We have a buyer for a full flight simulator of a two-engine airliner, 40 a year. He runs crew training centres and sells hours almost round the clock, so a stopped machine hurts him more than a dear spare part. Plan for 50,000 hours of motion, and for repairs that a small site crew can do under the cabin. It has to qualify at level D: motion in all six directions, and for each pilot an unbroken outside view, 180° wide and 40° high, that looks far away.

From mid-travel, one direction at a time, I want 0.9 m fore, aft and to each side, 0.7 m up and down, 18° each way in roll and pitch, and 25° in yaw. Vertically it should reach 0.7 m/s and 5 m/s². The base must be good for 14 t moving, of which 2 t are people and later equipment. Two computer racks of 8 kW each ride along. Parked, there are 8.5 by 7.2 m of floor and 7.2 m of height. The halls are finished: a flat concrete slab, 400 V three-phase, 1.1 m³/s of conditioned air from two hoses of 324 and 168 mm, and a boarding bridge that docks at the back, to a deck 3190 mm above the floor and a gateway 960 mm wide. If the thing gets stuck in the air, the crew must be able to get out by themselves.

We build it in our own works: plate and sheet work, welding and machining. We have no laminators, and our sheet comes no wider than 2 m. Aim for 1.5 million euros a machine to build, without the aircraft's software.

# The design

**What the brief asks of the base**

1. *Load cases.* 14 t is 137 kN. The hard cases are holding it all day at mid-travel, lifting it at 5 m/s² from the bottom, and a tilted cabin that leans on one leg. I put the last at about 75 kN, an estimate still to be tested. The joints are checked at the motor's peak force instead, which is higher.

**Moving 14 t in six directions**

2. *Six equal legs.* Stacked slides and gimbals would make each stage carry the ones above it. Six legs between three floor pads and three upper housings share the load, and need one leg design, built 240 times a year. Hydraulic legs would be slimmer, but bring a pump plant, hoses and leaks into a hall that works day and night. The legs are electric.

3. *Stroke.* Lower joints lie 2675 mm out and upper ones 2160 mm. The required poses then ask for leg lengths from 3018 mm (0.7 m down) to 4137 mm (0.9 m sideways), or 1119 mm. Slow-down zones of 100 and 40 mm and two cushions of 76 mm make that 1411 mm. I take 1524 mm. Parked, a leg is 2904 mm long.

4. *Direct drive.* At mid-travel a leg carries 137.3 / 6 / 0.803 = 28.5 kN. Through a ball screw of 32 mm lead at 90% efficiency, lifting that asks 161 N m; the motor is rated 200. A 40 mm lead would ask 202 N m. A 20 mm lead would need 1800 rpm for 0.7 m/s, and the motor gives 1350. So 32 mm needs no gearbox, which saves cost, wear and play. The peak of 633 N m gives 112 kN.

5. *Holding and stopping.* A spring-applied brake of 700 N m holds 700 × 2π / 0.032 = 137 kN, more than the motor's peak. Limit switches cut torque and drop the brake if a leg passes them above 300 mm/s. Elastomer cushions of 6 kJ take the rest.

**Joints with little play**

6. *Crossed axes.* The foot swivels turn up to 46° each way, far beyond a spherical plain bearing. Each joint is therefore a swivel shaft with a 50 mm pin across its eye. Crews would feel play at every reversal, so the swivels run in preloaded tapered rollers. The head shaft is the worst: 112 kN, 170 mm ahead of its 100 mm journal, bends it with 194 MPa. It is heat-treated 42CrMo4. The 2 mm fillet at the journal's shoulder raises that stress, and the shaft's fatigue over 50,000 hours has still to be worked out.

7. *Blocks and housings.* A foot block has one bore, so it is flame-cut from plate. A head housing holds two shafts in a hollow body. At 120 a year that pays for a pattern, and it is cast in ductile iron. Dowels take the thrust, and bolts clamp.

**An outside view for two heads**

8. *A mirror, not a painted dome.* The pilots sit 1060 mm apart. On a plain screen 3 m away they would see the same runway about 19° apart. A concave mirror shows both a far image. Glass is heavy and comes in segments with seams, so I use one metallised film, 0.025 mm thick, drawn to a radius of 2950 mm by suction: 2 × 100 MPa × 0.025 / 2950 = 17 mbar.

9. *Dome.* Its outer radius is 3185 mm, which leaves room for 150 mm ribs behind the film. A mirror of 3400 mm with the same ribs would make it 7270 mm wide, more than the hall allows. Three projectors light a screen of three formed acrylic segments above the cockpit.

**A cabin that this works can build**

10. *Skins.* Laminate would suit these shapes, but we have no laminators. Steel of the same thickness weighs nearly three times as much as aluminium. The skins are 4 mm aluminium, pressed, with wide blanks butt-welded first. The rear cabin's hood is rolled in three widths; roof cap, roof deck and the steel belly tray are made in two.

11. *Frame and floor.* Beams of 200 × 300 × 10 mm hollow section in S355 span the three heads. Joists carry a 12 mm aluminium floor at 3190 mm. Stock sections need no tooling at 40 a year, which serves the cost aim.

12. *Air.* Both hoses fill a box between the last two beams. Each rack takes 0.4 m³/s, which its 8 kW warm by 8000 / (0.4 × 1.2 × 1005) = 17 K. The rest goes to crew and projectors.

13. *Getting out.* The drives settle the cabin from a battery, not yet in the model, when the mains fail. If they can't, an escape release inside opens the gate, and a 7 m ladder hooks into two eyes at the gateway. With every leg out to its upper cushion, the deck is 4.9 m up; nose down on the aft legs, its rear edge can reach about 5.6 m.

**Making**

- Turned: most round leg parts. Bearing seats that must align are ground in one holding.
- Motor housing: a finned extrusion, bored for the stator.
- Frame: sawn and welded, then drilled through the holes of what it carries.
- Cockpit, stands and rear cabin: laser-cut and folded or rolled aluminium, welded.
- Rails: flat-oval extrusions, with sand-cast corner posts.
- Bought: motors, screws, brakes, encoders, bearings, cushions, film, projectors, racks, seats and controls.

**Cables**

- A power and a signal cable hang in a loop from each leg's terminal box and cross the slab to a box in its middle. A sunk box would need the finished slab cut, so this one stands on top, 120 mm high. The cables to the drives leave it between two pads, by a mouth 250 mm wide, of which six power cables, six signal cables and the stop post's take 212 side by side. The six drives and their battery need a cabinet of their own, and those cables a covered duct to it. Both are missed so far: the cabinet's size, cooling and place, and from these the duct's way, have to be worked out.
- One bundle hangs from the cabin's rear, with slack for its whole travel.

**Assembly and service**

1. Fit shafts and bearings in blocks and housings on the bench.
2. Anchor the pads, each on ten M24 rods, and dowel and bolt the foot blocks to them. Bond the cable box to the slab.
3. Build the legs, pin them to the feet, and pin the heads to them.
4. Build the cabin: frame, belly, floor, flight deck, nose and side skirts, dome, rear cabin, roof, rear skirt with its rails.
5. Lower it on the heads, bolt it from below, and connect it.

The upper pins go in from below, so a leg comes out from under a propped cabin. It weighs about 380 kg and needs a hoist. The props and their seats under the frame aren't drawn yet. The encoder lies behind a removable tail cap, and joints have grease nipples.

**Check against the brief**

- *Travel:* met at full speed. Before a limit switch the base gives 1.04 m forward, 1.25 m aft, 1.04 m sideways, 0.72 m down and 0.82 m up, about 20° of roll, 18° nose up and 29° of yaw. Nose up has almost nothing to spare; beyond the switches a leg may only run at 300 mm/s.
- *0.7 m/s:* met, 0.72 / 0.859 = 0.84 m/s at the top of the range.
- *5 m/s²:* met by calculation. At the bottom, load takes 274 N m and spinning up rotor, hub and screw about 90, of 633.
- *14 t moving:* the cabin is estimated at 10.7 t, 12.7 t with its load; to be weighed, and its centre of mass found, since the 161 N m assume that all legs share evenly.
- *50,000 hours:* to be tested. The thrust bearings are estimated at 690 million turns, or 61,000 h at a mean 100 mm/s. The ball screw's life is still to be confirmed: 50,000 h at that speed are 563 million turns, which at 28.5 kN ask a dynamic rating of 235 kN.
- *View:* width met, 99° to the far side at eye height. Height is missed in part: ahead it is about 25° down and an estimated 15° up, but toward the far side the window's sill rises to about 18° down. Even with 15° up there, that is 33° of the 40: the side windows' sills, the consoles and the mirror's lower edge must come down, and how far has to be drawn from both pilots' eyes. That the picture looks far away from both seats isn't shown; rays must be traced from eye to screen.
- *Level D:* out of reach until the view has its height; then to be tested.
- *Room:* met by the machine itself, 7.5 by 6.4 m and 6.5 m high, but missed with its loops: the slack of hoses and cable bundle needs nearly 5 m more behind it, which is beyond the 8.5 m. The loops must be led sideways behind the aft legs instead; whether they then stay within the 8.5 m and clear of the legs and of the escape ladder's foot has to be drawn.
- *Bridge, hoses, racks:* met, at the given sizes. The gateway is 960 mm between its posts; lock and open gate leave about 875 of it clear.
- *Slab and 400 V:* not shown. The anchors' pull and the drives' current have to be worked out, and the buyer asked for the slab's thickness and the supply's rating.
- *Escape:* the ladder is long enough, 5.6 m and 0.6 m from the deck's edge to the eyes against 7 m; the drill is to be tested.
- *Site repairs:* to be tested, with the hoist.
- *Cost:* not costed; a priced parts list has to be set against the 1.5 million euros. Stock sections, one leg design and the missing gearbox serve it.

A weak spot stays open: the cockpit shell's first mode is estimated at only 4 to 5 Hz, so its window frames must be stiffened and the mode worked out anew. The rear rails stand 1110 mm above the deck, the side rails 1180. Over a drop of 3.2 m, ISO 14122-3 asks 1100 mm. Under a soft outer sweep of 260 mm on the corner posts the rear rails would end at 1040, so the posts turn down with 110 mm instead. The same standard allows 500 mm of clear space under a rail. Above the bulwark the rear rails leave 420, but the side rails 510, so these must come down by 10 mm. The local guard-rail rule must still be checked.

The model that follows lacks the lower side rails, sills, consoles and mirror edge, the sideways loops, the stiffer cockpit shell, the props and the drives' cabinet with its duct. I won't release it until these are right.

design.py (build123d, millimetres) builds the pieces and their assembly, and ends with product, the parts list, where each made piece names the folder of its shop programs. Part 1 of 6:

FILE: design.py
"""Full flight simulator on a six-leg electric motion base. The nose points to -x, port is -y."""
import functools
import math
from collections import defaultdict, namedtuple

from build123d import *


# ---------------------------------------------------------------- motion geometry
PADS, HEADS = (180, 300, 60), (240, 120, 0)  # bearings of the floor pads and of the head housings
FOOT_R, FOOT_HALF, FOOT_Z = 2675, 345, 210  # lower joints: out from the centre, to each side, height
HEAD_R, HEAD_HALF, HEAD_Z = 2160, 95, 2200  # upper joints, parked
STROKE, CUSHION_TRAVEL = 1524, 76  # parked, each leg just touches its lower cushion, and its brake holds it
# From neutral, one axis at a time, a leg meets its cushion at heave +-0.86 m, sway 1.09 m, surge 1.10 m forward and 1.31 m aft,
# roll 24, pitch 24 down and 22 up, and yaw 31 degrees; past its limit switch it may run toward the cushion at 300 mm/s. The cushions' travel is for overruns only.
NEUTRAL = 863  # the cabin's lift from parked
SCREW_D, LEAD = 63, 32
MOTOR_PEAK, MOTOR_RATED, MOTOR_RPM, EFFICIENCY = 633, 200, 1350, 0.9  # N m, N m, rpm: a leg gives 112 kN at peak, 35 kN for good, and 720 mm/s
# The base's cap screws are class 12.9; every screw, nut and fitting of the machine is set with thread locker

# ---------------------------------------------------------------- universal joints, about the crossing of their axes
PIN_D, PIN_PLAY, PIN_HEAD_D, PIN_HEAD, PIN_PCD = 50, 0.02, 84, 6, 68  # the pin's head is screwed to one ear, so it neither turns nor draws the fork shut
GREASE_D, NIPPLE_THREAD, NIPPLE_DEPTH, NIPPLE_WELL, LEAD_IN = 5, 6, 8, (18, 10), 1  # grease ways, their M6 nipples, the well that guards one in a pin, and the chamfer at the mouth of a seat
NEEDLE_D, NEEDLE_W, NEEDLE_SEAL, THRUST_D, THRUST_T, THRUST_SINK = 62, 35, 5, 70, 2, 1  # NK 50/35 needle bearings, their seals and thrust washers
RING_FIT, TAIL_PLAY, SPIGOT_PLAY = 0.05, 0.03, 0.2  # seats of roller bearings are P7; the ball bearing floats in G7
SWIVEL_ANGLE, THRUST_RACE, THRUST_ANGLE = 15, 90, 29  # the tapered raceways
EYE_D, EYE_W, EYE_END, EYE_ROOT, EYE_BEVEL = 116, 86, 52, 60, 12
WAIST_AT, WAIST, WAIST_R = 100, 66, 50  # lets the fork lean 45 degrees toward the head housing
FORK_W, FORK_GAP, EAR_R, THROAT, FORK_L, THROAT_R = 136, 88.3, 50, 100, 130, 12
FORK_SCREWS, FORK_PILOT, FORK_FLARE = (40, 48), 40, (2, 8)
Bearing = namedtuple("Bearing", "bore outer width race shoulder")  # race: the raceway's small end; shoulder: the bore behind the cup
FRONT, REAR = Bearing(100, 150, 32, 118, 136), Bearing(80, 125, 29, 96, 112)  # 32020 X beside the eye, 32016 X behind it
COLLAR_D, SHANK_D, SHOULDER_R, SWIVEL_NUT = 110, 98, 2, 15  # KM16 nut; a leg's 112 kN bend the front journal with 194 MPa
JOURNAL_FIT, SHOULDER_DEPTH, BLOCK_BORE = 0.02, 56, 100  # the journals are k5
SEAL_D, SEAL_T, SEAL_RING_D, SEAL_PCD, COVER_PCD = 130, 12, 186, 168, 148
COVER_T, COVER_POCKET, COVER_DEPTH, COVER_NIPPLE = 25, 112, 20, 50
BLOCK_AT, BLOCK_L, BLOCK_W, BLOCK_H, BLOCK_EDGE, BLOCK_BOLTS = 100, 200, 220, 350, 8, (176, 96)
# Two dowels under each foot block, and two in each face of a head plate, take the legs' thrust; each is shut in between two blind holes
DOWEL_D, DOWEL_L, DOWEL_PITCH, DOWEL_FIT, DOWEL_ROOM = 16, 40, 140, 0.01, 1  # m6 in H7
DOWEL_SLIP, DOWEL_POSITION = DOWEL_D + 0.3, 0.14  # the piece that is set down on them has the wider holes; both are reamed in jigs to this zone
HOUSING_AT, HOUSING_L, HOUSING_W, HOUSING_TOP, HOUSING_R, HOUSING_DRAFT = 170, 400, 380, 94, 70, 1.5
HOUSING_BOLTS, HOUSING_ROOM, HOUSING_WALL, HOUSING_FLOOR = (164, 125), 276, 45, 25
CLAMP_D, CLAMP_SINK, CLAMP_PLUG = 9, 26, 11  # holes that hold the bearing blocks on the mill's table, plugged where they reach the bearings
PAD_T, PAD_CORNERS = 40, ((3140, 345), (2790, 590), (2340, 550))
ANCHORS = ((3085, 130), (3060, 310), (2810, 520), (2410, 480), (2400, 150))
POST_R, POST_W, POST_H, POST_T, POST_BEND, POST_FOOT = 2680, 120, 670, 10, 15, 100  # stop button on the port pad

# ---------------------------------------------------------------- leg, measured along it from the foot pin
MOTOR_W, MOTOR_SIDE, MOTOR_PCD, BLANK_D, FIN_GAP, FIN_PITCH, FIN_DEPTH = 250, 160, 260, 300, 12, 28, 7
NECK_D, BELL_Z, MOTOR_Z, MOTOR_TOP, COLLAR_Z, PILOT = 130, 190, 225, 680, 721, 4
ENCODER_D, ENCODER_H, ENCODER_PCD, ENCODER_ROOM, ENCODER_FLOOR, STUB_D, STUB_Z = 58, 28, 44, 72, 160, 12, 178
CAP_SPIGOT, TAIL_CAP_PCD, TAIL_CAP_SINK = 88, 106, 11  # the tail cap comes off to reach the encoder
TAIL_D, TAIL_RING, TAIL_W = 40, 80, 18  # 6208 bearing
WAVE_D, WAVE_BORE, WAVE_T, WAVES, WAVE_ROOM, WAVE_PRESS = 79, 71, 0.5, 4, 3, 0.2  # a wave washer preloads its outer ring
TAIL_FLOAT = 0.5  # under the brake's spigot, for the 0.3 that the warm housing grows more than the screw
BRAKE_D, BRAKE_H, BRAKE_PCD, BRAKE_BORE = 200, 80, 180, 80  # 700 N m hold 137 kN, where the worst pose asks 75
STATOR_D, STATOR_BORE, STATOR_Z, STATOR_TOP, MOTOR_BORE = 220, 152, 314, 594, 216
STATOR_SEAT = STATOR_D + 0.1  # room for the adhesive, a heat-conducting epoxy
ROTOR_D, ROTOR_Z, ROTOR_TOP, HUB_D, HUB_Z, HUB_NECK, HUB_TOP, HUB_BORE = 150, 329, 579, 110, 313, (100, 592), 613, 50
KEY_W, KEY_H, KEY_Z, KEY_L, BRAKE_HUB_Z = 14, 9, 243, 160, 238  # DIN 6885 key
# A pair of steep 31312 bearings carries the screw: under 14 t each lasts 690 million turns, or 60 000 h at a mean 100 mm/s
THRUST_BORE, THRUST_RING, THRUST_W, THRUST_Z, THRUST_BOSS, THRUST_SHOULDER = 60, 130, 33.5, (625, 668.5), 160, 106
TAIL_SEAT, THRUST_SEAT = TAIL_RING + TAIL_PLAY, THRUST_RING - RING_FIT
SHAFT_SEAL_D, SHAFT_SEAL_BORE, SHAFT_SEAL_T, HUB_SEAL_Z, HUB_SEAL_T = 100, 80, 10, 598, 12  # a seal on each side keeps the grease from motor and brake
BEARING_CAP_D, BEARING_CAP_T = 150, 16
# A cushion takes 6 kJ. The lower one is the neck between gland and fork; the upper one meets the piston, and then fills nine tenths of its cup.
# A leg that passes a limit switch too fast loses its torque in 10 ms and is braked in 60.
# The worst overrun, a drive that runs away at 720 mm/s with the 75 kN of a tilted cabin behind it, then gives the cushion 3 kJ, and takes 54 of its travel.
CUSHION_D, CUSHION_END, CUSHION_BORE, CUSHION_L, CUSHION_FOOT = 136, 124, 100, 140, 12
STRIKER_D, STRIKER_BORE, STRIKER_T = {"lower": 140, "upper": 166}, 94, 8
CUP_D, CUP_BORE, CUP_PCD, CUP_SCREWS, TUBE_D, TUBE_BORE, TUBE_SEAT = 200, 168, 184, 8, 140, 125, (139.2, 25)
CUP_PILOT = CUP_BORE - 0.1  # thrust housing and gland sit in collar and cup with H8/f7
COLLAR_L, COLLAR_BEVEL = 54, 16
SLEEVE_D, SLEEVE_WALL, SLEEVE_Z, SLEEVE_RING_T, SLEEVE_STEP = 236, 4, 2080, 16, (200, 35)
SLEEVE_SEAT = SLEEVE_D - 2 * SLEEVE_WALL - 0.4  # of its ring, and of the gland's flange
GLAND_Z, GLAND_FLANGE, GLAND_STEP, GLAND_NOSE, GLAND_SPOT, GLAND_GRIP = 2531, 20, (204, 98), (140, 115), 14, 42
CONDUIT_D, CONDUIT_WALL, CONDUIT_Z = 16, 1.5, (860, 2100)  # on top of the tube; it takes the upper limit switch's cable into the sleeve
CLIP_Z, CLIP_W, CLIP_T = (1070, 1900), 12, 0.8
BUSH_D, BUSH_L, BUSH_PLAY, WIPER_D, WIPER_T = 100, 80, 0.2, 104, 10  # the press fit and the rod's chrome leave 0.11 of that play
ROD_D, ROD_BORE, ROD_L, PLUG_H = 90, 70, 1729, 30
PISTON_D, PISTON_H, BAND_BORE, BAND_SEAT, BAND_H = 124, 40, 120, 25, 95  # at full stroke 34 of the band are still in the tube
VENT_D, ROD_VENT_Z, BREATHER_THREAD, BREATHER_BORE = 8, 20, 22, 16  # a leg breathes 4.6 l/s at full speed
NUT_D, NUT_L, NUT_PCD, SCREW_TOP, STEADY_SEAT, STEADY_H, STEADY_CAP = 123, 164, 106, 2506, 40, 36, (64, 6)
PORT_Z, PORT_THREAD = 876, 16  # parked, the ball nut's grease hole lies under this plug
BOX_Z, BOX_W, BOX_L, BOX_H, BOX_WALL, BOX_SCREWS, LEAD_Z = 625, 160, 200, 110, 5, (124, 50), 642
CONNECTOR_R, CONNECTOR_H, CONNECTOR_WALL, CONNECTOR_MOUTH = 300, 120, 5, (124, 30)  # the box on the slab where the legs' cables meet
CABLE_MOUTH_AT, CABLE_MOUTH_W = 120, 250  # bearing and width of the way out between two pads, for the drives' cables
SWITCH_Z, BREATHER_Z = (911, 2347), 2130  # the switches see the nut 100 before the lower cushion, and the piston 40 before the upper one; the sleeve hides the upper one and the breather
LEG_BOARD, BOARD_T, BOARD_INSET = (120, 56), 1.6, 5
LEG_PLUGS = {"drive": (33, -20), "brake": (-43, -20), "encoder": (-26, -20), "thermistor": (0, -20), "lower": (-13, 16), "upper": (13, 16)}

# ---------------------------------------------------------------- skins
SKIN, SEAM = 4, 4
DOME_X, DOME_Z, DOME_R, DOME_LOW, DOME_SEAM = -940, 5660, 3185, 3450, 58
RIM_R, ROOF_SLOPE, ROOF_Z, ROOF_R = 220, 8, 6050, 1680
BOWL_FACET, RIM_FACETS = 1.5, 20  # degrees, and a count: the largest dies are cut in strakes that keep within 0.3 of the arcs
EAR_X, EAR_END, EAR_LEAN, EAR_EDGE = 400, 900, 14, 180
CAP_R, CAP_H, CAP_DRAFT, CAP_BACK, CAP_CORNER, CAP_EDGE, CAP_FLANGE = 1740, 450, 30, 340, 400, 60, 60
CAP_SEAM_X, HOOD_SEAM_Y = -1100, 700  # butt welds, dressed flush, between sheets of stock width
TRIM_GAP = 0.18  # between trimmed edges that are welded or cemented
TABS, TAB_W, TAB_T, TAB_FOOT, TAB_BOLTS, TAB_EYE = (30, 92), 64, 10, -105, (-72, -25), 150  # heights from the dome's widest line
HATCH_Z, HATCH_W, HATCH_BOSS, HATCH_RISE, HATCH_T, HATCH_CORNER = 4400, 250, 170, 22, 3, 20
BELLY_Z, CREASE_Z, GROOVE_Z, LEDGE_Z, STEP_Z, KNUCKLE_Z, BULWARK_Z = 2420, 2900, 3200, 3560, 3990, 3420, 3700
NOSE_X, TAIL_X, SIDE_Y, WAIST_X, CORNER_R = -3506, 3400, 2740, 450, 560  # plan of the skirt at its groove
BOW = (70, 270, 130)  # how far the nose, the side's front and the side's rear fall back
SILL = (-3030, 2900, 2010, (8, 12, 10), 120)  # the same sizes at the underside
BULGE, LOWER_DRAFT, UPPER_DRAFT, BULWARK_LEAN, EDGE_R = 36, 8, 4, 18, 40
GROOVE_W, GROOVE_D, LEDGE_GAP, HAIRLINE, HAIRLINE_Z = 20, 5, 10, 1, 2800
STEP_X, STEP_END, STEP_LEAN, STEP_R, SKIRT_SEAM_X = (-640, 60), 1390, 28, 90, 1790
WELL_X, WELL_Y, WELL_R, GATE_Y = 3060, 2480, 400, 480  # inner edge of the bulwark's top, and the way in
FLANGE_X, FLANGE_Y = (-2910, 2780), 1890  # inner edge of the skirt's bottom flange
TRAY_X, TRAY_Y, TRAY_Z, TRAY_RUN, TRAY_T, TRAY_LIP, TRAY_SEAM_END = (-2838, 1400), 1340, 2195, 205, 3, 56, 16
KEEL, KEEL_WALL, KEEL_END = (40, 80), 3, 14  # a tube over the pan's seam carries the strips between its windows, and stops short of the bends
TRAY_HATCH, HATCH_PITCH, HATCH_DROP = (1800, 1040), (1840, 1100), 30  # four thin panels hang clear under the pan, on spacers
HATCH_SCREW_Y, HATCH_SCREW_PITCH = 450, 560  # four T screws along the outer edge of each, and two along the inner
HATCH_LAP, SPACER_D = 120, 16
GRILLE, GRILLE_PITCH, GRILLE_SLOTS, GRILLE_AT = (200, 5), 30, 10, (700, 1660)
LOUVRE, LOUVRE_AT, LOUVRE_PITCH = (440, 16), (220, 200), 32  # in each side of the tray: x, and how far up its slope
SIDE_COVER, SIDE_COVER_AT, SIDE_COVER_LAP = (200, 150), (-1640, 100), 30
TIE_DOWN_Y, EYE_BOLT = 1810, (12, 20.5, 30, 54)  # an eye under each front corner; DIN 580: thread, its length, the ring's bore and outside
TETHER_X, TETHER_HOLE, TETHER_EYE = 560, 6, 14  # a hatch weighs 15 kg, and hangs on two wire ropes once its screws are out
CABIN_Y, CABIN_X, CABIN_R, CABIN_BAR, CABIN_BAR_WALL, CABIN_FRAME_X = 2150, 2330, 750, 60, 5, 1500
DOOR_W, DOOR_H, DOOR_LAP, DOOR_T, HINGE_Z = 740, 1980, 20, 6, (3500, 4880)  # the door swings clear of the shut gate
HANDLE_Y, HANDLE_Z, HANDLE_SCREWS = (270, 200), 4250, (-90, 90)  # outside and inside
GATE_HINGE_Z, GATE_LOCK_Z, GATE_GAP, GATE_TOE = (3850, 4230), 4150, 30, 15  # shut, it leaves 30 at its sides and 15 over the deck
GATE_T = 15  # it guards the drop from the deck, and hangs free below its hinges and its lock
LADDER_AT, LADDER_EYE_Y, LAMP, LAMP_BASE, LAMP_SCREWS = (2600, 1000), 560, (280, 56, 45), 5, (-155, 155)  # the escape ladder hooks into an eye on each side of the gateway
LOCK_L, LOCK_W, LOCK_SCREWS, ARMATURE_T = 110, 30, (-40, 40), 12
TONGUE, TONGUE_PLAY = (36, 30, 6), 2.5  # the gate lock's tongue: long, wide and thick, and the room in which it swings out
GATE_LOCK_SCREW, RIVET_NUT = 6, (9, 14, 6)  # its screws go into rivet nuts: across, long, and plain before the thread
# The two hoses fill the air box with 1.1 m3/s. Each rack takes 0.4, which its full 8 kW warm by 17 K, and gives it back into the belly;
# 0.15 go through the pedestal to the crew and out by the back wall, and 0.15 past the projectors and out by the roof cap.
VENT, VENT_PITCH, WALL_VENT_Y, WALL_VENT_Z, CAP_VENT_D, CAP_VENT_PITCH = (300, 12), 40, 175, 4950, 40, 60
# The side rail sweeps down into the corner post, which runs out on the bulwark; the deeper rear rail meets the post under that sweep.
RAIL_Y, RAIL_Z, RAIL_H, RAIL_W, RAIL_ROUND, RAIL_WALL = 2420, 4290, 160, 100, 48, 4
REAR_RAIL_X, REAR_RAIL_Z, REAR_RAIL, REAR_RAIL_ROUND = 3120, 4210, (60, 180), 28  # its top is 1110 above the deck
CORNER_JOINT, CORNER_X, CORNER_LEAN, CORNER_WALL = 2880, (3040, 3160), 10, 6  # where the casting begins; its upright front, and its leaning back at the rail's top
CORNER_SWEEP, CORNER_HEEL, CORNER_TOE = (110, 110), (3570, 600), 3450  # radii inside and outside; height and radius at which its back turns upright; where it ends
RAIL_PLATE, RAIL_PLATE_T, RAIL_BOLT_PITCH = (130, 280), 8, 230
BOX_BAR, BOX_BAR_WALL = (70, 130), 4  # the section of the gate posts and of the roof deck's beam

# ---------------------------------------------------------------- platform frame
FRAME_Z, BEAM_W, BEAM_H, BEAM_WALL = BELLY_Z + SKIN, 200, 300, 10
FRAME_X, FRAME_Y, END_MITRE, CROSS_X = (-3000, 2870), 1980, 15, (-980, 1430, 2160)
BRACE_Y = (1560, 200)
JOIST, JOIST_WALL, JOIST_Y, JOIST_X = 100, 8, 1930, (-2950, -2260, -1620, -980, -380, 220, 700, 1430, 2160, 2820)
FLOOR_Z, FLOOR_T = 3190, 12
JOIST_Z = FLOOR_Z - FLOOR_T
ARM, ARM_WALL, ARM_L, ARM_SCREW, STRUT_FOOT, STRUT_ANGLE, END_ARMS = 60, 8, 450, 380, 2620, 56, (700, 1500)
ARM_FLOOR_SCREW, SILL_ARM_Y = 80, 80  # two more arms carry the threshold, one on each side of its seam
BEARER_T, BEARER_W = 20, {"seam": 220, "ear": 160}  # steel under the feet of the dome's ribs
KNEE, KNEE_X, KNEE_Y, AFT_KNEE, AFT_KNEE_X, KNEE_T = (1000, 540), -950, 1615, (830, 760), 1875, 20
STOOL_T, HEAD_PLATE_T = 80, 30
FLOOR_Y, FLOOR_SEAM, FLOOR_SCREW_Y, SHELF_GAP, GAP_SEAL_W = 2200, 750, (650, 850, 1350, 1850), 10, 12
HOSES, SPIGOT_L, SPIGOT_WALL = ((2470, -400, 324), (2470, 540, 168)), 110, 4  # x, y and diameter of the air spigots
AIR_BOX_Y, AIR_BOX_TOP, AIR_BOX_LAP, OUTLET_Z = (-600, 660), 3000, 30, 2865
RACK_HOSE_D, RACK_PORT_D, RACK_PORT_Y, AIR_DUCT_D = 219, 270, 170, 185  # a rack's inlet; the holes under it, and those for the smaller hoses
OUTLETS = {"projectors": (-480, HOSES[1][2]), "crew": (-220, HOSES[1][2]), "fore rack": (220, RACK_HOSE_D), "aft rack": (510, RACK_HOSE_D)}  # y and diameter
CREW_AIR_AT, RISER_AT, DECK_AIR_AT = (-1170, -105), (530, -1850), (100, -1000)
BUNDLE, BUNDLE_D, BUNDLE_THREAD = (2560, -900), 90, 110  # where the cable bundle leaves the belly
DUCT_D, RACK_DUCT_D, EARTH_AT = 60, 160, (1300, 1100)  # cable ways through the decks, and the cabin's earth screw

# ---------------------------------------------------------------- display
RIB_T, RIB_DEPTH, RIB_FOOT = 10, 150, (2010, 2140)
RIB_BOLTS, ROOF_BOLT_Z = (-36, -20, -4), (5900,)  # by latitude in the bowl, by height in the roof
FOOT_PLATE, FOOT_SCREWS = (130, 100), (90, 80)
# The film is clamped as a cone and drawn past its yield into the sphere: at 100 MPa, 2 x 100 x 0.025 / 2950 asks 17 mbar, and 2.5 N/mm of every edge.
MIRROR_R, MIRROR_X, MIRROR_Z, FILM_T, FILM_LIP = 2950, -420, 3500, 0.025, 36
STRIP, STRIP_ROUND, STRIP_PLAY, STRIP_GAP = (30, 10), 4, 0.3, 2  # the bars that clamp the film, which bends round their edge
STRIP_COUNT, STRIP_SCREWS = {"upper": 6, "lower": 6, "end": 2}, {"upper": 7, "lower": 5, "end": 5}  # bars along an edge, and screws in a bar: 245 apart at most
FORMERS, FORMER_T, FORMER_GAP = (8, 24, 41, 72, 86), 6, 30  # bearings of the webs that hold the rings apart against the film's pull
CHEEK_STAYS, FILM_SENSOR, SENSOR_LEAD_D = (13, 28, 40), (40, 50), 5  # latitudes of those that hold the cheeks back
# The screen follows the mirror's focus: upright above its knee, drawn in below. Its two seams lie where the projectors' beams blend.
SCREEN_R, SCREEN_T, SCREEN_KNEE, SCREEN_HEM, SCREEN_TOP, SCREEN_HOLE = 1640, 6, 5400, (1460, 4900), 6120, 10.5
RIM_W, RIM_END, STAY_X, STAY_Y, STAY_BAR = 120, 108, -600, (700, 1620), 60  # a flange along its hem, and a frame from each end of that to the deck
SCREEN_SEAM_Y, SCREEN_END_X = 880, -640
CLEATS, CLEAT, CLEAT_T = (-92, -67, -42, -25, 0, 25, 42, 67, 92), 50, 8
DECK_T, DECK_PLAY, DECK_NOTCH, DECK_EYE, DECK_SCREW_R, DECK_BEAM_X, DECK_BEAM_Y = 12, 2, (1300, 101), 420, 1700, -340, 1640
SCREEN_BUSH, SCREEN_BUSH_FLANGE = (10, SCREEN_T + 0.2), (24, 2)  # the screws clamp these bushes, and leave the acrylic free
PROJECTOR, PROJECTOR_R, PROJECTOR_TURN, PROJECTOR_TILT, PROJECTOR_SCREWS = (480, 420, 190), 560, 67, 16, (300, 260)

# ---------------------------------------------------------------- flight deck
PANEL_T, PANEL_BEND, PANEL_LIP = 3, 4, 50
STAND_T, STAND_BEND, HAND_HOLE = 5, 7, (160, 100)  # pedestal, consoles and desk are boxes: a channel, closed by a plate in each side
COCKPIT_SILL, COCKPIT_ROOF = 3780, 4950
COCKPIT_PLAN = ((-2400, 0), (-2150, 1000), (-1250, 1300), (380, 1300))  # half of the wall's plan
COCKPIT_LEAN, WINDOW_FRAME = 0.72, 60  # the roof's plan over the sill's
ROOF_BOW, ROOF_BOW_WALL, ROOF_BOW_X, ROOF_BOW_END = 40, 3, (-700, 350), 6  # two tubes on the roof carry the overhead panel and the free rear edge
SEAT_X, SEAT_Y = -1060, 530  # the pedals are 1030 from the seat's corner, the thrust levers 610 from the shoulder
SEAT_TRAVEL, SEAT_FOOT, TRACK, TRACK_Y, TRACK_STOP = (-60, 260), 360, (30, 25), 110, 15  # a seat runs on two rails, and locks every 20
PANEL_X, PANEL_W, PANEL_Z, PANEL_H, PANEL_TILT, DISPLAY, VESA = -1720, 1740, 3700, 340, 12, (330, 250, 50), 100
PEDESTAL, CONSOLE, DESK, OVERHEAD = (420, 900, 480), (300, 900, 600), (520, 1100, 760), (700, 560, 110)  # along the bends, across them, high
PEDESTAL_X, CONSOLE_AT, DESK_AT, OVERHEAD_X = -1200, (-900, 990), (1250, -1500), -1000
PEDAL_AT, RACK_X, RACK_Y, SPEAKER_AT, PUMP_AT, INSTRUCTOR_AT, SENSOR_AT = (-1900, 530), (1065, 1795), 1550, (-40, 1620), (-680, 1700), (1130, -700), (-950, 0)
RACK_BASE = (680, 700)  # its screws go through the floor into the joists
PANEL_BOARD, BOARD_SOCKET, BUTTON_PLUG_Y, SMOKE_AT = (140, 80), (-50, 24), -28, (1000, 1000)

CLEAR = {3: 3.4, 4: 4.5, 5: 5.5, 6: 6.6, 8: 9, 10: 11, 12: 13.5, 16: 17.5, 20: 22, 24: 26}
PITCH = {3: 0.5, 4: 0.7, 5: 0.8, 6: 1, 8: 1.25, 10: 1.5, 12: 1.75, 16: 2, 20: 2.5, 24: 3}
LOW, HIGH = (Align.CENTER, Align.CENTER, Align.MIN), (Align.CENTER, Align.CENTER, Align.MAX)
X, Y, Z = Vector(1, 0, 0), Vector(0, 1, 0), Vector(0, 0, 1)


# ================================================================ helpers
def sin(degrees):
    return math.sin(math.radians(degrees))


def cos(degrees):
    return math.cos(math.radians(degrees))


def tan(degrees):
    return math.tan(math.radians(degrees))


def at(origin, z_dir=Z, x_dir=None):
    """A place whose z runs along z_dir."""
    return Location(Plane(origin=origin, x_dir=x_dir, z_dir=z_dir))


def circle_of(count, pcd, start=0, z=0):
    return [(pcd / 2 * cos(start + 360 * k / count), pcd / 2 * sin(start + 360 * k / count), z) for k in range(count)]


def corners_of(dx, dy, z=0):
    return [(i * dx / 2, j * dy / 2, z) for i in (-1, 1) for j in (-1, 1)]


def lifted(points, by, way=Z):
    return [Vector(p) + way * by for p in points]


def both_sides(points):
    """The points, and their mirror images in y."""
    return [(p[0], side * p[1], *p[2:]) for p in points for side in (-1, 1)]


def closed(half):
    """An outline from its half on the +y side."""
    return [*half, *((x, -y) for x, y in reversed(half) if y)]


def chamfered(profile):
    """(diameter, z[, chamfer]) corners of a turned section as (radius, z) points."""
    points = [Vector(p[0] / 2, p[1]) for p in profile]
    out = []
    for k, (point, row) in enumerate(zip(points, profile)):
        near = (points[k - 1], points[(k + 1) % len(points)])
        out += [point + (q - point).normalized() * row[2] for q in near] if len(row) > 2 else [point]
    return [(p.X, p.Y) for p in out]


def outline(points, plane=Plane.XY, radius=0):
    with BuildSketch(plane) as sketch:
        turning = sum(a[0] * b[1] - a[1] * b[0] for a, b in zip(points, [*points[1:], points[0]]))
        Polygon(*(points if turning > 0 else points[::-1]), align=None)
        if radius:
            fillet(sketch.vertices(), radius)
    return sketch.sketch


def turn(profile):
    """Revolves a turned section about z."""
    revolve(outline(chamfered(profile), Plane.XZ), Axis.Z)


def ring(outer, inner, z0, z1, edge=0):
    """Section of a plain ring."""
    return [(*p, edge) if edge else p for p in ((inner, z0), (outer, z0), (outer, z1), (inner, z1))]


def drill(points, out, d, depth):
    """Holes from points on a face that looks along out."""
    with Locations(*(at(p, out) for p in points)):
        Cylinder(d / 2, depth, align=HIGH, mode=Mode.SUBTRACT)


def tap(points, out, m, depth):
    """Blind tapped holes; the tap drill runs three pitches further."""
    drill(points, out, m, depth)
    drill(points, out, m - PITCH[m], depth + 3 * PITCH[m])


def countersink(points, out, d, head):
    with Locations(*(at(p, out) for p in points)):
        Cone(d / 2, head / 2, (head - d) / 2, align=HIGH, mode=Mode.SUBTRACT)


def seat(points, out, d, depth):
    """Bores with a lead-in."""
    drill(points, out, d, depth)
    countersink(points, out, d, d + 2 * LEAD_IN)


def grease_way(points, out, depth):
    """A nipple's thread, and the drilling behind it."""
    drill(points, out, NIPPLE_THREAD, NIPPLE_DEPTH)
    drill(points, out, GREASE_D, depth)


def block(x, y, z, mode=Mode.ADD):
    """A box between the limits (from, to) on each axis."""
    with Locations((min(x), min(y), min(z))):
        Box(abs(x[1] - x[0]), abs(y[1] - y[0]), abs(z[1] - z[0]), align=Align.MIN, mode=mode)


def plate(points, t, holes=(), radius=0):
    """A flat piece on z = 0; holes are (x, y, diameter)."""
    with BuildPart() as part:
        extrude(outline(points, radius=radius), t)
        for d in {h[2] for h in holes}:
            drill([(x, y, t) for x, y, size in holes if size == d], Z, d, t)
    return part.part


def rectangle(x, y):
    return [(x[0], y[0]), (x[1], y[0]), (x[1], y[1]), (x[0], y[1])]


def hollow(w, h, wall, length, start=0, end=0, bevel=0, radius=None):
    """Rectangular hollow section along x from 0, w across y, with its ends mitred about z and its start bevelled about y; radius: of its corners, if it is no stock section."""
    radius = radius or 1.5 * wall
    with BuildPart() as part:
        with BuildSketch(Plane.YZ.offset(-w)):
            RectangleRounded(w, h, radius)
            RectangleRounded(w - 2 * wall, h - 2 * wall, radius - wall, mode=Mode.SUBTRACT)
        extrude(amount=length + 2 * w)
        split(bisect_by=Plane((0, 0, 0), z_dir=(1, -tan(start), -tan(bevel))))
        split(bisect_by=Plane((length, 0, 0), z_dir=(-1, tan(end), 0)))
    return part.part


def folds(points, t, radius):
    """Flats of a folded sheet whose underside runs through (x, z) points: start, end, direction, and the bend that follows."""
    points = [Vector(x, 0, z) for x, z in points]
    ways = [(b - a).normalized() for a, b in zip(points, points[1:])]
    bends = [math.degrees(math.atan2(a.X * b.Z - a.Z * b.X, a.dot(b))) for a, b in zip(ways, ways[1:])]
    back = [0, *((radius + t * (a > 0)) * tan(abs(a) / 2) for a in bends), 0]
    return [(points[k] + way * back[k], points[k + 1] - way * back[k + 1], way, (*bends, 0)[k]) for k, way in enumerate(ways)]


def fold(points, t, radius, widths):
    """Adds that sheet, centred on y = 0; widths: one for all, or one at each point."""
    widths = widths if isinstance(widths, tuple) else (widths,) * len(points)
    for (start, end, way, bend), w0, w1 in zip(folds(points, t, radius), widths, widths[1:]):
        up, length = way.cross(Y), (end - start).length
        extrude(outline(closed([(0, w0 / 2), (length, w1 / 2)]), Plane(start, way, up)), t)
        if bend:
            centre = end + up * (radius + t if bend > 0 else -radius)
            revolve(outline(rectangle((-w1 / 2, w1 / 2), (0, t)), Plane(end, Y, way)), Axis(centre, -Y if bend > 0 else Y), abs(bend))


def spot(bearing, radius, across=0, z=0):
    return Vector(radius * cos(bearing) - across * sin(bearing), radius * sin(bearing) + across * cos(bearing), z)


def moved(place, point):
    return (place * Pos(point)).position


def pointing(place, way=Z):
    return moved(place, way) - place.position


# ================================================================ floor pads and universal joints
LEGS = [(spot(pad, FOOT_R, side * FOOT_HALF, FOOT_Z), spot(pad + 60 * side, HEAD_R, -side * HEAD_HALF, HEAD_Z), (pad + 60 * side) % 360) for pad in PADS for side in (1, -1)]
LEG_L = (LEGS[0][1] - LEGS[0][0]).length


def swivel_frame(foot, head):
    """The foot swivel: z level along the leg's plan, x along the foot pin, y up."""
    along = Vector(head.X - foot.X, head.Y - foot.Y, 0).normalized()
    return at(foot, along, Z.cross(along))


BLOCK_FOOT, BLOCK_TOP = PAD_T - FOOT_Z, PAD_T - FOOT_Z + BLOCK_H
BLOCK_BOLT_SPOTS = [(x, BLOCK_TOP, y - BLOCK_AT - BLOCK_L / 2) for x, y, _ in corners_of(*BLOCK_BOLTS)]
DOWEL_SPOTS = [(0, BLOCK_FOOT, k * DOWEL_PITCH / 2 - BLOCK_AT - BLOCK_L / 2) for k in (-1, 1)]
POST_SCREWS = [(POST_R + k * POST_W / 4, 0.6 * POST_FOOT, PAD_T) for k in (-1, 1)]
ON_PAD = [Rot(0, 0, -PADS[0]) * swivel_frame(foot, head) for foot, head, _ in LEGS[:2]]
PAD_DOWELS = [moved(place, p) for place in ON_PAD for p in DOWEL_SPOTS]


def make_floor_pad():
    """Lies along +x from the centre of the base."""
    bolts = [moved(place, p) for place in ON_PAD for p in BLOCK_BOLT_SPOTS]
    with BuildPart() as pad:
        extrude(outline(closed(PAD_CORNERS), radius=15), PAD_T)
        drill([(x, y, PAD_T) for x, y in both_sides(ANCHORS)], Z, 25, PAD_T)
        drill([(p.X, p.Y, PAD_T) for p in bolts], Z, 20, PAD_T)
        drill(PAD_DOWELS, Z, DOWEL_D, DOWEL_L / 2 + DOWEL_ROOM)
        tap(POST_SCREWS, Z, 10, 20)
    return pad.part


BLOCK_CLAMPS = corners_of(100, 260, -BLOCK_AT)
BLOCK_OUTLINE = [(-BLOCK_W / 2, BLOCK_FOOT), (BLOCK_W / 2, BLOCK_FOOT), (BLOCK_W / 2, BLOCK_TOP), (-BLOCK_W / 2, BLOCK_TOP)]


def bearing_seats(across, front, length, rear_screws):
    """A seat and a shoulder at each end, and the tapped holes of seal ring and cover."""
    for z, out, bearing, screws in ((-front, Z, FRONT, circle_of(4, SEAL_PCD, 45)), (-front - length, -Z, REAR, rear_screws)):
        seat([(x, 0, z) for x in across], out, bearing.outer, bearing.width)
        drill([(x, 0, z) for x in across], out, bearing.shoulder, SHOULDER_DEPTH)
        tap([(x + p[0], p[1], z) for x in across for p in screws], out, 8, 16)


def make_foot_block():
    with BuildPart() as part:
        extrude(outline(BLOCK_OUTLINE, Plane.XY.offset(-BLOCK_AT - BLOCK_L)), BLOCK_L)
        fillet(part.edges().filter_by(Axis.Z).group_by(Axis.Y)[-1], BLOCK_EDGE)
        bearing_seats([0], BLOCK_AT, BLOCK_L, circle_of(6, COVER_PCD, 30))
        drill([(0, 0, -BLOCK_AT)], Z, BLOCK_BORE, BLOCK_L)
        drill(BLOCK_BOLT_SPOTS, Y, CLEAR[20], BLOCK_H)
        drill(DOWEL_SPOTS, -Y, DOWEL_SLIP, DOWEL_L / 2 + DOWEL_ROOM)
        drill(BLOCK_CLAMPS, Z, CLAMP_D, BLOCK_L)
    return part.part


def make_block_cover():
    """Its face on the block is z = 0; the pocket takes the locknut, and the grease that flushes both bearings."""
    with BuildPart() as cover:
        extrude(outline([(x, y + (y < 0)) for x, y in BLOCK_OUTLINE], radius=BLOCK_EDGE), -COVER_T)
        drill([(0, 0, 0)], Z, COVER_POCKET, COVER_DEPTH)
        drill(circle_of(6, COVER_PCD, 30), Z, CLEAR[8], COVER_T)
        drill([(0, COVER_NIPPLE, -COVER_T)], -Z, NIPPLE_THREAD, COVER_T - COVER_DEPTH)
    return cover.part


def housing_outline(top=HOUSING_TOP):
    """Across the head housing, which is parted at the height of its bores."""
    half, lean = HOUSING_W / 2, tan(HOUSING_DRAFT)
    with BuildSketch() as sketch:
        add(outline([(-half, 0), (HOUSING_TOP * lean - half, -HOUSING_TOP), (half - HOUSING_TOP * lean, -HOUSING_TOP), (half, 0), (half - top * lean, top), (top * lean - half, top)]))
        fillet(sketch.vertices().group_by(Axis.Y)[0], HOUSING_R)
    return sketch.sketch


HOUSING_MIDDLE = -HOUSING_AT - HOUSING_L / 2
HOUSING_BOLT_SPOTS = [(i * HOUSING_BOLTS[0], HOUSING_TOP, HOUSING_MIDDLE + j * HOUSING_BOLTS[1]) for i in (-1, 1) for j in (-1, 0, 1)]
HOUSING_CLAMPS, HOUSING_HOLDS = [(x, y) for x, y, _ in corners_of(28, 76)], [(x, HOUSING_MIDDLE + z) for x, z, _ in corners_of(170, 220)]
HOUSING_DOWELS = [(k * HOUSING_BOLTS[0], HOUSING_TOP, HOUSING_MIDDLE + k * HOUSING_BOLTS[1] / 2) for k in (-1, 1)]
HOUSING_NIPPLES = [(x, -HOUSING_TOP, HOUSING_MIDDLE + z) for x, z, _ in corners_of(2 * HEAD_HALF, HOUSING_L - 2 * FRONT.width - 14)]  # one behind each bearing


def housing_room(top):
    """The cored hollow between the housing's end walls, with a channel for each shaft."""
    with BuildPart() as room:
        block((-HOUSING_ROOM / 2, HOUSING_ROOM / 2), (HOUSING_FLOOR - HOUSING_TOP, top), (-HOUSING_AT - HOUSING_WALL, HOUSING_WALL - HOUSING_AT - HOUSING_L))
        fillet([e for e in room.edges() if e.center().Y < top - 1], 10)
        with Locations(*((x, 0, HOUSING_MIDDLE) for x in (-HEAD_HALF, HEAD_HALF))):
            Cylinder(REAR.shoulder / 2, HOUSING_L - 2 * HOUSING_WALL)
        with Locations(*(Pos(x, 0, -HOUSING_AT - SHOULDER_DEPTH) for x in (-HEAD_HALF, HEAD_HALF))):
            Cone(REAR.shoulder / 2 - 1, FRONT.shoulder / 2, FRONT.shoulder - REAR.shoulder, align=HIGH)  # the front shoulder's bore tapers into the channel
    return room.part


def make_head_housing():
    """A trough with a wall at each end; z runs outboard along the two swivels, y is up."""
    room = housing_room(HOUSING_TOP)
    with BuildPart() as housing:
        extrude(Pos(0, 0, -HOUSING_AT) * housing_outline(), -HOUSING_L)
        bearing_seats([-HEAD_HALF, HEAD_HALF], HOUSING_AT, HOUSING_L, circle_of(4, COVER_PCD, 45))
        add(room, mode=Mode.SUBTRACT)
        tap(HOUSING_BOLT_SPOTS, Y, 20, 30)
        drill(HOUSING_DOWELS, Y, DOWEL_D, DOWEL_L - HEAD_PLATE_T / 2 + DOWEL_ROOM)
        grease_way(HOUSING_NIPPLES, -Y, HOUSING_TOP - REAR.shoulder / 2 + 1)
        drill([(x, -HOUSING_TOP, z) for x, z in HOUSING_HOLDS], -Y, CLAMP_D, HOUSING_FLOOR)
        for z, out in ((-HOUSING_AT, Z), (-HOUSING_AT - HOUSING_L, -Z)):
            drill([(x, y, z) for x, y in HOUSING_CLAMPS], out, CLAMP_D, HOUSING_WALL)
            countersink([(x, y, z) for x, y in HOUSING_CLAMPS], out, CLAMP_D, CLAMP_SINK)
    return housing.part


def make_housing_cover():
    with BuildPart() as cover:
        extrude(housing_outline(HOUSING_TOP - 2), -COVER_T)
        for x in (-HEAD_HALF, HEAD_HALF):
            drill([(x, 0, 0)], Z, COVER_POCKET, COVER_DEPTH)
            drill([(x + p[0], p[1], 0) for p in circle_of(4, COVER_PCD, 45)], Z, CLEAR[8], COVER_T)
    return cover.part


# The head plate and its stool: x runs outboard from the upper joints.
HEAD_PLATE = ((110, 360), (-250, 360), (-570, 190))
STOOL = ((110, 360), (-250, 360), (-465, 238))  # its flame-cut edges stay 15 clear of the heads of the housing's screws
STOOL_WINDOW = ((20, 270), (-225, 270), (-405, 182))
HEAD_PLATE_BOLTS = both_sides([(78, 64), (78, 192), (78, 318), (-95, 318), (-235, 318), (-400, 228)])
STOOL_DOWELS = both_sides([(-10, 318)])


def make_head_plate():
    holes = [*HEAD_PLATE_BOLTS, *((z, x) for x, _, z in HOUSING_BOLT_SPOTS)]
    with BuildPart() as part:
        add(plate(closed(HEAD_PLATE), HEAD_PLATE_T, [(*p, CLEAR[20]) for p in holes], 15))
        drill([(x, y, HEAD_PLATE_T) for x, y in STOOL_DOWELS], Z, DOWEL_D, DOWEL_L / 2 + DOWEL_ROOM)
        drill([(z, x, 0) for x, _, z in HOUSING_DOWELS], -Z, DOWEL_SLIP, HEAD_PLATE_T / 2 + DOWEL_ROOM)
    return part.part


def make_head_stool():
    with BuildPart() as stool:
        extrude(outline(closed(STOOL), radius=15), STOOL_T)
        extrude(outline(closed(STOOL_WINDOW), radius=30), STOOL_T, mode=Mode.SUBTRACT)
        tap([(x, y, 0) for x, y in HEAD_PLATE_BOLTS], -Z, 20, 36)
        drill([(x, y, 0) for x, y in STOOL_DOWELS], -Z, DOWEL_SLIP, DOWEL_L / 2 + DOWEL_ROOM)
    return stool.part


def journals(front, length):
    """Diameter, from and to, of the two seats of a swivel shaft whose bearings lie from front to front + length behind the eye's centre."""
    rear = -front - length
    return [(REAR.bore + JOURNAL_FIT, rear + 4, rear + REAR.width + 3), (FRONT.bore + JOURNAL_FIT, -front - FRONT.width, -front)]


def shaft_profile(front, length):
    """It steps down away from the eye, so that each cone passes freely as far as its own seat."""
    (rear_d, rear_from, rear_to), (front_d, front_from, _) = journals(front, length)
    end = -front - length - SWIVEL_NUT - 3
    return [(0, end), (REAR.bore, end, 2), (REAR.bore, rear_from - 1), (rear_d, rear_from), (rear_d, rear_to), (SHANK_D, rear_to + 20), (SHANK_D, front_from - 4), (front_d, front_from),
            (front_d, -front), (COLLAR_D, -front, 1), (COLLAR_D, -EYE_ROOT - 5), (EYE_D, -EYE_ROOT), (EYE_D, EYE_END, EYE_BEVEL), (0, EYE_END)]


def swivel_shaft(front, length):
    with BuildPart() as shaft:
        turn(shaft_profile(front, length))
        fillet(shaft.edges().filter_by_position(Axis.Z, -front - 0.1, 0.1 - front).sort_by(SortBy.RADIUS)[0], SHOULDER_R)
        for side in (-1, 1):
            block((side * EYE_W / 2, side * EYE_D), (-EYE_D, EYE_D), (SEAL_T + 8 - front, EYE_END), Mode.SUBTRACT)
            drill([(side * EYE_W / 2, 0, 0)], side * X, THRUST_D - RING_FIT, THRUST_SINK)
            seat([(side * (EYE_W / 2 - THRUST_SINK), 0, 0)], side * X, NEEDLE_D - RING_FIT, EYE_W)
    return shaft.part


def make_foot_shaft():
    return swivel_shaft(BLOCK_AT, BLOCK_L)


def make_head_shaft():
    with BuildPart() as shaft:
        add(swivel_shaft(HOUSING_AT, HOUSING_L))
        drill([(EYE_W / 2, side * (WAIST / 2 + WAIST_R), -WAIST_AT) for side in (-1, 1)], X, 2 * WAIST_R, EYE_W)
    return shaft.part


SEAL_RING_PROFILE = ring(SEAL_RING_D, SEAL_D, 0, SEAL_T, 1)


def make_seal_ring():
    with BuildPart() as part:
        turn(SEAL_RING_PROFILE)
        drill(circle_of(4, SEAL_PCD, 45, SEAL_T), Z, CLEAR[8], SEAL_T)
    return part.part


PIN_SCREWS = circle_of(4, PIN_PCD, 45)


def make_fork():
    """The same at both ends of a leg: the pin goes in from +x, the base lies below it."""
    with BuildPart() as fork:
        with BuildSketch(Plane.YZ):
            Circle(EAR_R)
            Rectangle(2 * EAR_R, FORK_L, align=(Align.CENTER, Align.MAX))
            Circle(PIN_D / 2, mode=Mode.SUBTRACT)
        extrude(amount=FORK_W / 2, both=True)
        extrude(outline(rectangle((-FORK_GAP / 2, FORK_GAP / 2), (-THROAT, THROAT)), Plane.XZ, THROAT_R), EAR_R, both=True, mode=Mode.SUBTRACT)
        flare = closed([(EAR_R - FORK_FLARE[1], FORK_GAP / 2), (EAR_R, FORK_GAP / 2 + FORK_FLARE[0])])
        extrude(outline([(x, z) for z, x in flare], Plane.XZ), EAR_R, both=True, mode=Mode.SUBTRACT)
        for out in (X, -X):
            countersink([out * FORK_W / 2], out, PIN_D, PIN_D + 2 * LEAD_IN)
        tap([(FORK_W / 2, y, z) for y, z, _ in PIN_SCREWS], X, 6, 14)
        drill([(0, 0, -FORK_L)], -Z, FORK_PILOT, PILOT + 1)
        drill(corners_of(*FORK_SCREWS, -FORK_L), -Z, CLEAR[12], FORK_L - THROAT)
    return fork.part


PIN_PROFILE = [(0, -FORK_W), (PIN_D - PIN_PLAY, -FORK_W, 2), (PIN_D - PIN_PLAY, 0), (PIN_HEAD_D, 0), (PIN_HEAD_D, PIN_HEAD, 1), (0, PIN_HEAD)]
PIN_NIPPLE = (0, 0, PIN_HEAD - NIPPLE_WELL[1])

def make_joint_pin():
    """Grease goes in at the head and comes out between the needle bearings, square to the leg's thrust."""
    with BuildPart() as pin:
        turn(PIN_PROFILE)
        fillet(pin.edges().filter_by_position(Axis.Z, -0.1, 0.1).sort_by(SortBy.RADIUS)[0], LEAD_IN)
        drill(lifted(PIN_SCREWS, PIN_HEAD), Z, CLEAR[6], PIN_HEAD)
        drill([(0, 0, PIN_HEAD)], Z, *NIPPLE_WELL)
        grease_way([PIN_NIPPLE], Z, PIN_NIPPLE[2] + FORK_W / 2 + GREASE_D)
        drill([(PIN_D / 2, 0, -FORK_W / 2)], X, 3, PIN_D / 2)
    return pin.part


def turned(profile):
    with BuildPart() as part:
        turn(profile)
    return part.part


POST_FOLD = [(POST_FOOT, 0), (0, 0), (0, POST_H)]
STOP_SCREW_Z = (POST_H - 190, POST_H - 40)


def make_stop_post():
    with BuildPart() as post:
        fold(POST_FOLD[::-1], POST_T, POST_BEND, POST_W)
        drill([(y, POST_R - x, 0) for x, y, _ in POST_SCREWS], -Z, CLEAR[10], POST_T)
        drill([(0, 0, z) for z in STOP_SCREW_Z], -X, CLEAR[6], POST_T)
    return post.part


# ================================================================ leg: z from the foot pin, the underside is -y
TUBE_Z = (COLLAR_Z + COLLAR_L - TUBE_SEAT[1], GLAND_Z - PILOT - CUSHION_L)
ROD_Z = LEG_L - FORK_L - PLUG_H - ROD_L  # the piston's top face
NUT_TOP = ROD_Z - PISTON_H


def motor_outline(fins=False):
    """A square with its corners cut off; the housing has four grooves along each side."""
    half, cut = MOTOR_W / 2, MOTOR_SIDE / 2
    side = [(half, -cut)]
    for y in (FIN_PITCH * (k - 1.5) for k in range(4 * fins)):
        side += [(half, y - FIN_GAP / 2), (half - FIN_DEPTH, y - FIN_GAP / 2 + 2), (half - FIN_DEPTH, y + FIN_GAP / 2 - 2), (half, y + FIN_GAP / 2)]
    return [(x * cos(a) - y * sin(a), x * sin(a) + y * cos(a)) for a in (0, 90, 180, 270) for x, y in (*side, (half, cut))]


def squared(z0, z1):
    extrude(outline(motor_outline(), Plane.XY.offset(z0)), z1 - z0, mode=Mode.INTERSECT)


BRAKE_Z, ENCODER_Z, TAIL_FLOOR = MOTOR_Z + PILOT, BELL_Z + PILOT, MOTOR_Z - TAIL_W - WAVE_ROOM
TAIL_CAP_PROFILE = [(0, FORK_L - PILOT), (FORK_PILOT - 0.05, FORK_L - PILOT, 1), (FORK_PILOT - 0.05, FORK_L), (NECK_D, FORK_L, 2), (NECK_D, BELL_Z), (CAP_SPIGOT - 0.1, BELL_Z), (CAP_SPIGOT - 0.1, ENCODER_Z - 0.5, 1),
                    (ENCODER_ROOM, ENCODER_Z - 0.5, 1), (ENCODER_ROOM, ENCODER_FLOOR), (0, ENCODER_FLOOR)]
BELL_PROFILE = [(CAP_SPIGOT, BELL_Z, 1), (BLANK_D, BELL_Z), (BLANK_D, MOTOR_Z), (MOTOR_BORE - SPIGOT_PLAY, MOTOR_Z), (MOTOR_BORE - SPIGOT_PLAY, BRAKE_Z, 1), (TAIL_SEAT, BRAKE_Z, 1), (TAIL_SEAT, TAIL_FLOOR),
                (ENCODER_PCD - 14, TAIL_FLOOR), (ENCODER_PCD - 14, ENCODER_Z), (CAP_SPIGOT, ENCODER_Z)]
BRAKE_GLAND, ENCODER_SOCKET = spot(245, 92, 0, BELL_Z), Vector(0, -NECK_D / 2, ENCODER_FLOOR + 10)
RELEASE_PORTS = circle_of(2, BRAKE_PCD, 0, BELL_Z)  # two M10 screws through these plugged holes ease a dead brake off by hand, the motor's leads shorted


def make_tail_cap():
    """Covers the encoder, and carries the fork."""
    with BuildPart() as cap:
        turn(TAIL_CAP_PROFILE)
        tap(corners_of(*FORK_SCREWS, FORK_L), -Z, 12, 20)
        drill(circle_of(6, TAIL_CAP_PCD, 0, FORK_L), -Z, CLEAR[10], BELL_Z - FORK_L)
        drill(circle_of(6, TAIL_CAP_PCD, 0, FORK_L), -Z, 17, TAIL_CAP_SINK)
        drill([ENCODER_SOCKET], -Y, 16, (NECK_D - ENCODER_ROOM) / 2 + 2)
    return cap.part


def make_end_bell():
    with BuildPart() as bell:
        turn(BELL_PROFILE)
        squared(0, MOTOR_TOP)
        tap(circle_of(6, TAIL_CAP_PCD, 0, BELL_Z), -Z, 10, 22)
        drill(circle_of(2, ENCODER_PCD, 0, ENCODER_Z), -Z, 4, TAIL_FLOOR - ENCODER_Z)
        drill(circle_of(4, MOTOR_PCD, 45, MOTOR_Z), Z, CLEAR[16], MOTOR_Z - BELL_Z)
        drill(circle_of(6, BRAKE_PCD, 30, BRAKE_Z), Z, CLEAR[8], BRAKE_Z - BELL_Z)
        tap([BRAKE_GLAND], -Z, 10, 12)
        drill([BRAKE_GLAND], -Z, 10 - PITCH[10], BRAKE_Z - BELL_Z)
        drill(RELEASE_PORTS, -Z, PORT_THREAD, BRAKE_Z - BELL_Z)
    return bell.part


MOTOR_BORE_PROFILE = [(MOTOR_BORE, MOTOR_Z, 1), (BLANK_D, MOTOR_Z), (BLANK_D, MOTOR_TOP), (STATOR_SEAT, MOTOR_TOP, 1), (STATOR_SEAT, STATOR_Z), (MOTOR_BORE, STATOR_Z)]
BOX_SCREW_SPOTS = [(x, -MOTOR_W / 2, BOX_Z - 5 + z) for x, z, _ in corners_of(*BOX_SCREWS)]
LEAD_HOLE = 25


def make_motor_housing():
    with BuildPart() as housing:
        turn(MOTOR_BORE_PROFILE)
        extrude(outline(motor_outline(fins=True)), MOTOR_TOP, mode=Mode.INTERSECT)
        tap(circle_of(4, MOTOR_PCD, 45, MOTOR_Z), -Z, 16, 40)
        tap(circle_of(4, MOTOR_PCD, 45, MOTOR_TOP), Z, 16, 40)
        tap(BOX_SCREW_SPOTS, -Y, 6, 14)
        drill([(0, -MOTOR_W / 2, LEAD_Z)], -Y, LEAD_HOLE, 20)
    return housing.part


SHAFT_SEAL_Z, BEARING_CAP_Z = COLLAR_Z + PILOT - SHAFT_SEAL_T, COLLAR_Z + PILOT - BEARING_CAP_T
THRUST_PROFILE = [(THRUST_SEAT, HUB_SEAL_Z, 1), (THRUST_BOSS, HUB_SEAL_Z, 2), (THRUST_BOSS, MOTOR_TOP - PILOT), (STATOR_SEAT - SPIGOT_PLAY, MOTOR_TOP - PILOT, 1), (STATOR_SEAT - SPIGOT_PLAY, MOTOR_TOP), (BLANK_D, MOTOR_TOP),
                  (BLANK_D, COLLAR_Z), (CUP_PILOT, COLLAR_Z), (CUP_PILOT, COLLAR_Z + PILOT, 1), (BEARING_CAP_D, COLLAR_Z + PILOT, 1), (BEARING_CAP_D, BEARING_CAP_Z), (THRUST_SEAT, BEARING_CAP_Z, 1),
                  (THRUST_SEAT, THRUST_Z[1]), (THRUST_SHOULDER, THRUST_Z[1]), (THRUST_SHOULDER, THRUST_Z[0] + THRUST_W), (THRUST_SEAT, THRUST_Z[0] + THRUST_W)]
THRUST_NIPPLE = (0, MOTOR_W / 2, BEARING_CAP_Z - 4)


def cup_screws(z):
    return circle_of(CUP_SCREWS, CUP_PCD, 180 / CUP_SCREWS, z)


def make_thrust_housing():
    with BuildPart() as housing:
        turn(THRUST_PROFILE)
        squared(0, COLLAR_Z + PILOT)
        drill(circle_of(4, MOTOR_PCD, 45, COLLAR_Z), Z, CLEAR[16], COLLAR_Z - MOTOR_TOP)
        drill(cup_screws(COLLAR_Z), Z, CLEAR[8], COLLAR_Z - MOTOR_TOP + PILOT)
        grease_way([THRUST_NIPPLE], Y, (MOTOR_W - THRUST_SEAT) / 2 + 1)
    return housing.part


BEARING_CAP_PROFILE = [(SHAFT_SEAL_BORE + 4, 0), (BEARING_CAP_D + 0.08, 0, 1), (BEARING_CAP_D + 0.08, BEARING_CAP_T, 1), (SHAFT_SEAL_D, BEARING_CAP_T, 1),
                       (SHAFT_SEAL_D, BEARING_CAP_T - SHAFT_SEAL_T), (SHAFT_SEAL_BORE + 4, BEARING_CAP_T - SHAFT_SEAL_T)]


def make_bearing_cap():
    """Holds the upper seal."""
    return turned(BEARING_CAP_PROFILE)


HUB_PROFILE = [(HUB_BORE, HUB_Z, 1), (HUB_D - 0.05, HUB_Z, 1), (HUB_D - 0.05, ROTOR_TOP), (HUB_D + 10, ROTOR_TOP), (HUB_D + 10, HUB_NECK[1], 1), HUB_NECK, (HUB_NECK[0], HUB_TOP, 2), (HUB_BORE, HUB_TOP, 1)]
KEYWAY_TO = HUB_BORE / 2 + 3.8


def make_rotor_hub():
    with BuildPart() as hub:
        turn(HUB_PROFILE)
        block((0, KEYWAY_TO), (-KEY_W / 2, KEY_W / 2), (HUB_Z, HUB_TOP), Mode.SUBTRACT)
    return hub.part


def cup_profile(length, bevel):
    """Its open face is z = 0, and the tube is welded into its other end."""
    seat_d, floor = TUBE_SEAT[0] + 0.1, length - TUBE_SEAT[1]
    return [(CUP_BORE, 0, 1), (CUP_D, 0, 1), (CUP_D, length, bevel), (seat_d, length, 1), (seat_d, floor), (CUP_BORE, floor)]


CUP_L = PILOT + CUSHION_L + TUBE_SEAT[1]
CUP_PROFILE, COLLAR_PROFILE = cup_profile(CUP_L, 3), cup_profile(COLLAR_L, COLLAR_BEVEL)


def tube_end(profile):
    with BuildPart() as end:
        turn(profile)
        tap(cup_screws(0), -Z, 8, 22)
    return end.part


def make_tube_cup():
    """Holds the upper cushion, and carries the gland."""
    return tube_end(CUP_PROFILE)


def make_tube_collar():
    """The tube's foot on the thrust housing."""
    return tube_end(COLLAR_PROFILE)


TUBE_ENDS = [(TUBE_Z[0], TUBE_Z[0] + TUBE_SEAT[1]), (TUBE_Z[1] - TUBE_SEAT[1], TUBE_Z[1])]
SWITCH_SIDES, SWITCH_OUT = (-Y, Y), 36  # the lower switch is near the terminal box, the upper one in line with the conduit


def on_tube(out, z):
    return at(out * TUBE_D / 2 + Z * z, out)


def make_leg_tube():
    """Cylinder tube, sold honed to 125 H8; its ends are ground out again once collar and cup are welded on."""
    (z0, z1), (z2, z3), seat_d = *TUBE_ENDS, TUBE_SEAT[0]
    with BuildPart() as tube:
        turn([(TUBE_BORE, z0), (seat_d, z0), (seat_d, z1), (TUBE_D, z1), (TUBE_D, z2), (seat_d, z2), (seat_d, z3), (TUBE_BORE, z3)])
        for out, z, d in (*zip(SWITCH_SIDES, SWITCH_Z, (12, 12)), (-Y, BREATHER_Z, BREATHER_THREAD), (X, PORT_Z, PORT_THREAD)):
            drill([on_tube(out, z).position], out, d, 10)
    return tube.part


CONDUIT_Y = (TUBE_D + CONDUIT_D) / 2
CONDUIT_NOTCH = (CONDUIT_D + 2, CONDUIT_Y + CONDUIT_D / 2 + 1)  # wide, and out from the axis


def make_conduit():
    return turned(ring(CONDUIT_D, CONDUIT_D - 2 * CONDUIT_WALL, *CONDUIT_Z))


SLEEVE_RING_PROFILE = [(TUBE_D + 2, -SLEEVE_STEP[1], 0.5), (SLEEVE_STEP[0], -SLEEVE_STEP[1], 2), (SLEEVE_STEP[0], 0), (SLEEVE_SEAT, 0, 0.5), (SLEEVE_SEAT, SLEEVE_RING_T, 0.5), (TUBE_D + 2, SLEEVE_RING_T, 0.5)]
SLEEVE_TOP = GLAND_Z + GLAND_FLANGE
SLEEVE_SCREWS = [p for z in (SLEEVE_Z + SLEEVE_RING_T / 2, GLAND_Z + GLAND_FLANGE / 2) for p in circle_of(4, SLEEVE_D, 45, z)]


def tap_for_sleeve(z):
    for x, y, _ in circle_of(4, SLEEVE_SEAT, 45):
        tap([(x, y, z)], (x, y, 0), 6, 9)


def make_sleeve_ring():
    """Closes the sleeve's lower end; the breather draws its air through the gap round the tube. The conduit's notch looks along x."""
    with BuildPart() as part:
        turn(SLEEVE_RING_PROFILE)
        block((0, CONDUIT_NOTCH[1]), (-CONDUIT_NOTCH[0] / 2, CONDUIT_NOTCH[0] / 2), (-SLEEVE_STEP[1], SLEEVE_RING_T), Mode.SUBTRACT)
        tap_for_sleeve(SLEEVE_RING_T / 2)
    return part.part


def make_sleeve():
    with BuildPart() as sleeve:
        turn(ring(SLEEVE_D, SLEEVE_D - 2 * SLEEVE_WALL, SLEEVE_Z, SLEEVE_TOP))
        for x, y, z in SLEEVE_SCREWS:
            drill([(x, y, z)], (x, y, 0), CLEAR[6], 10)
    return sleeve.part


CUSHION_SEAT = GLAND_NOSE[1] - CUSHION_FOOT
GLAND_PROFILE = [(BUSH_D, -PILOT, 1), (CUP_PILOT, -PILOT, 1), (CUP_PILOT, 0), (SLEEVE_SEAT, 0, 0.5), (SLEEVE_SEAT, GLAND_FLANGE, 1), (GLAND_STEP[0], GLAND_FLANGE), (*GLAND_STEP, 2), (GLAND_NOSE[0], GLAND_STEP[1]), (*GLAND_NOSE, 2),
                 (CUSHION_END, GLAND_NOSE[1], 1), (CUSHION_END, CUSHION_SEAT), (WIPER_D, CUSHION_SEAT, 1), (WIPER_D, CUSHION_SEAT - WIPER_T), (ROD_D + 2, CUSHION_SEAT - WIPER_T), (ROD_D + 2, BUSH_L - PILOT), (BUSH_D, BUSH_L - PILOT)]
GLAND_NIPPLE = (0, GLAND_STEP[0] / 2, BUSH_L)  # fills the room between bush and wiper
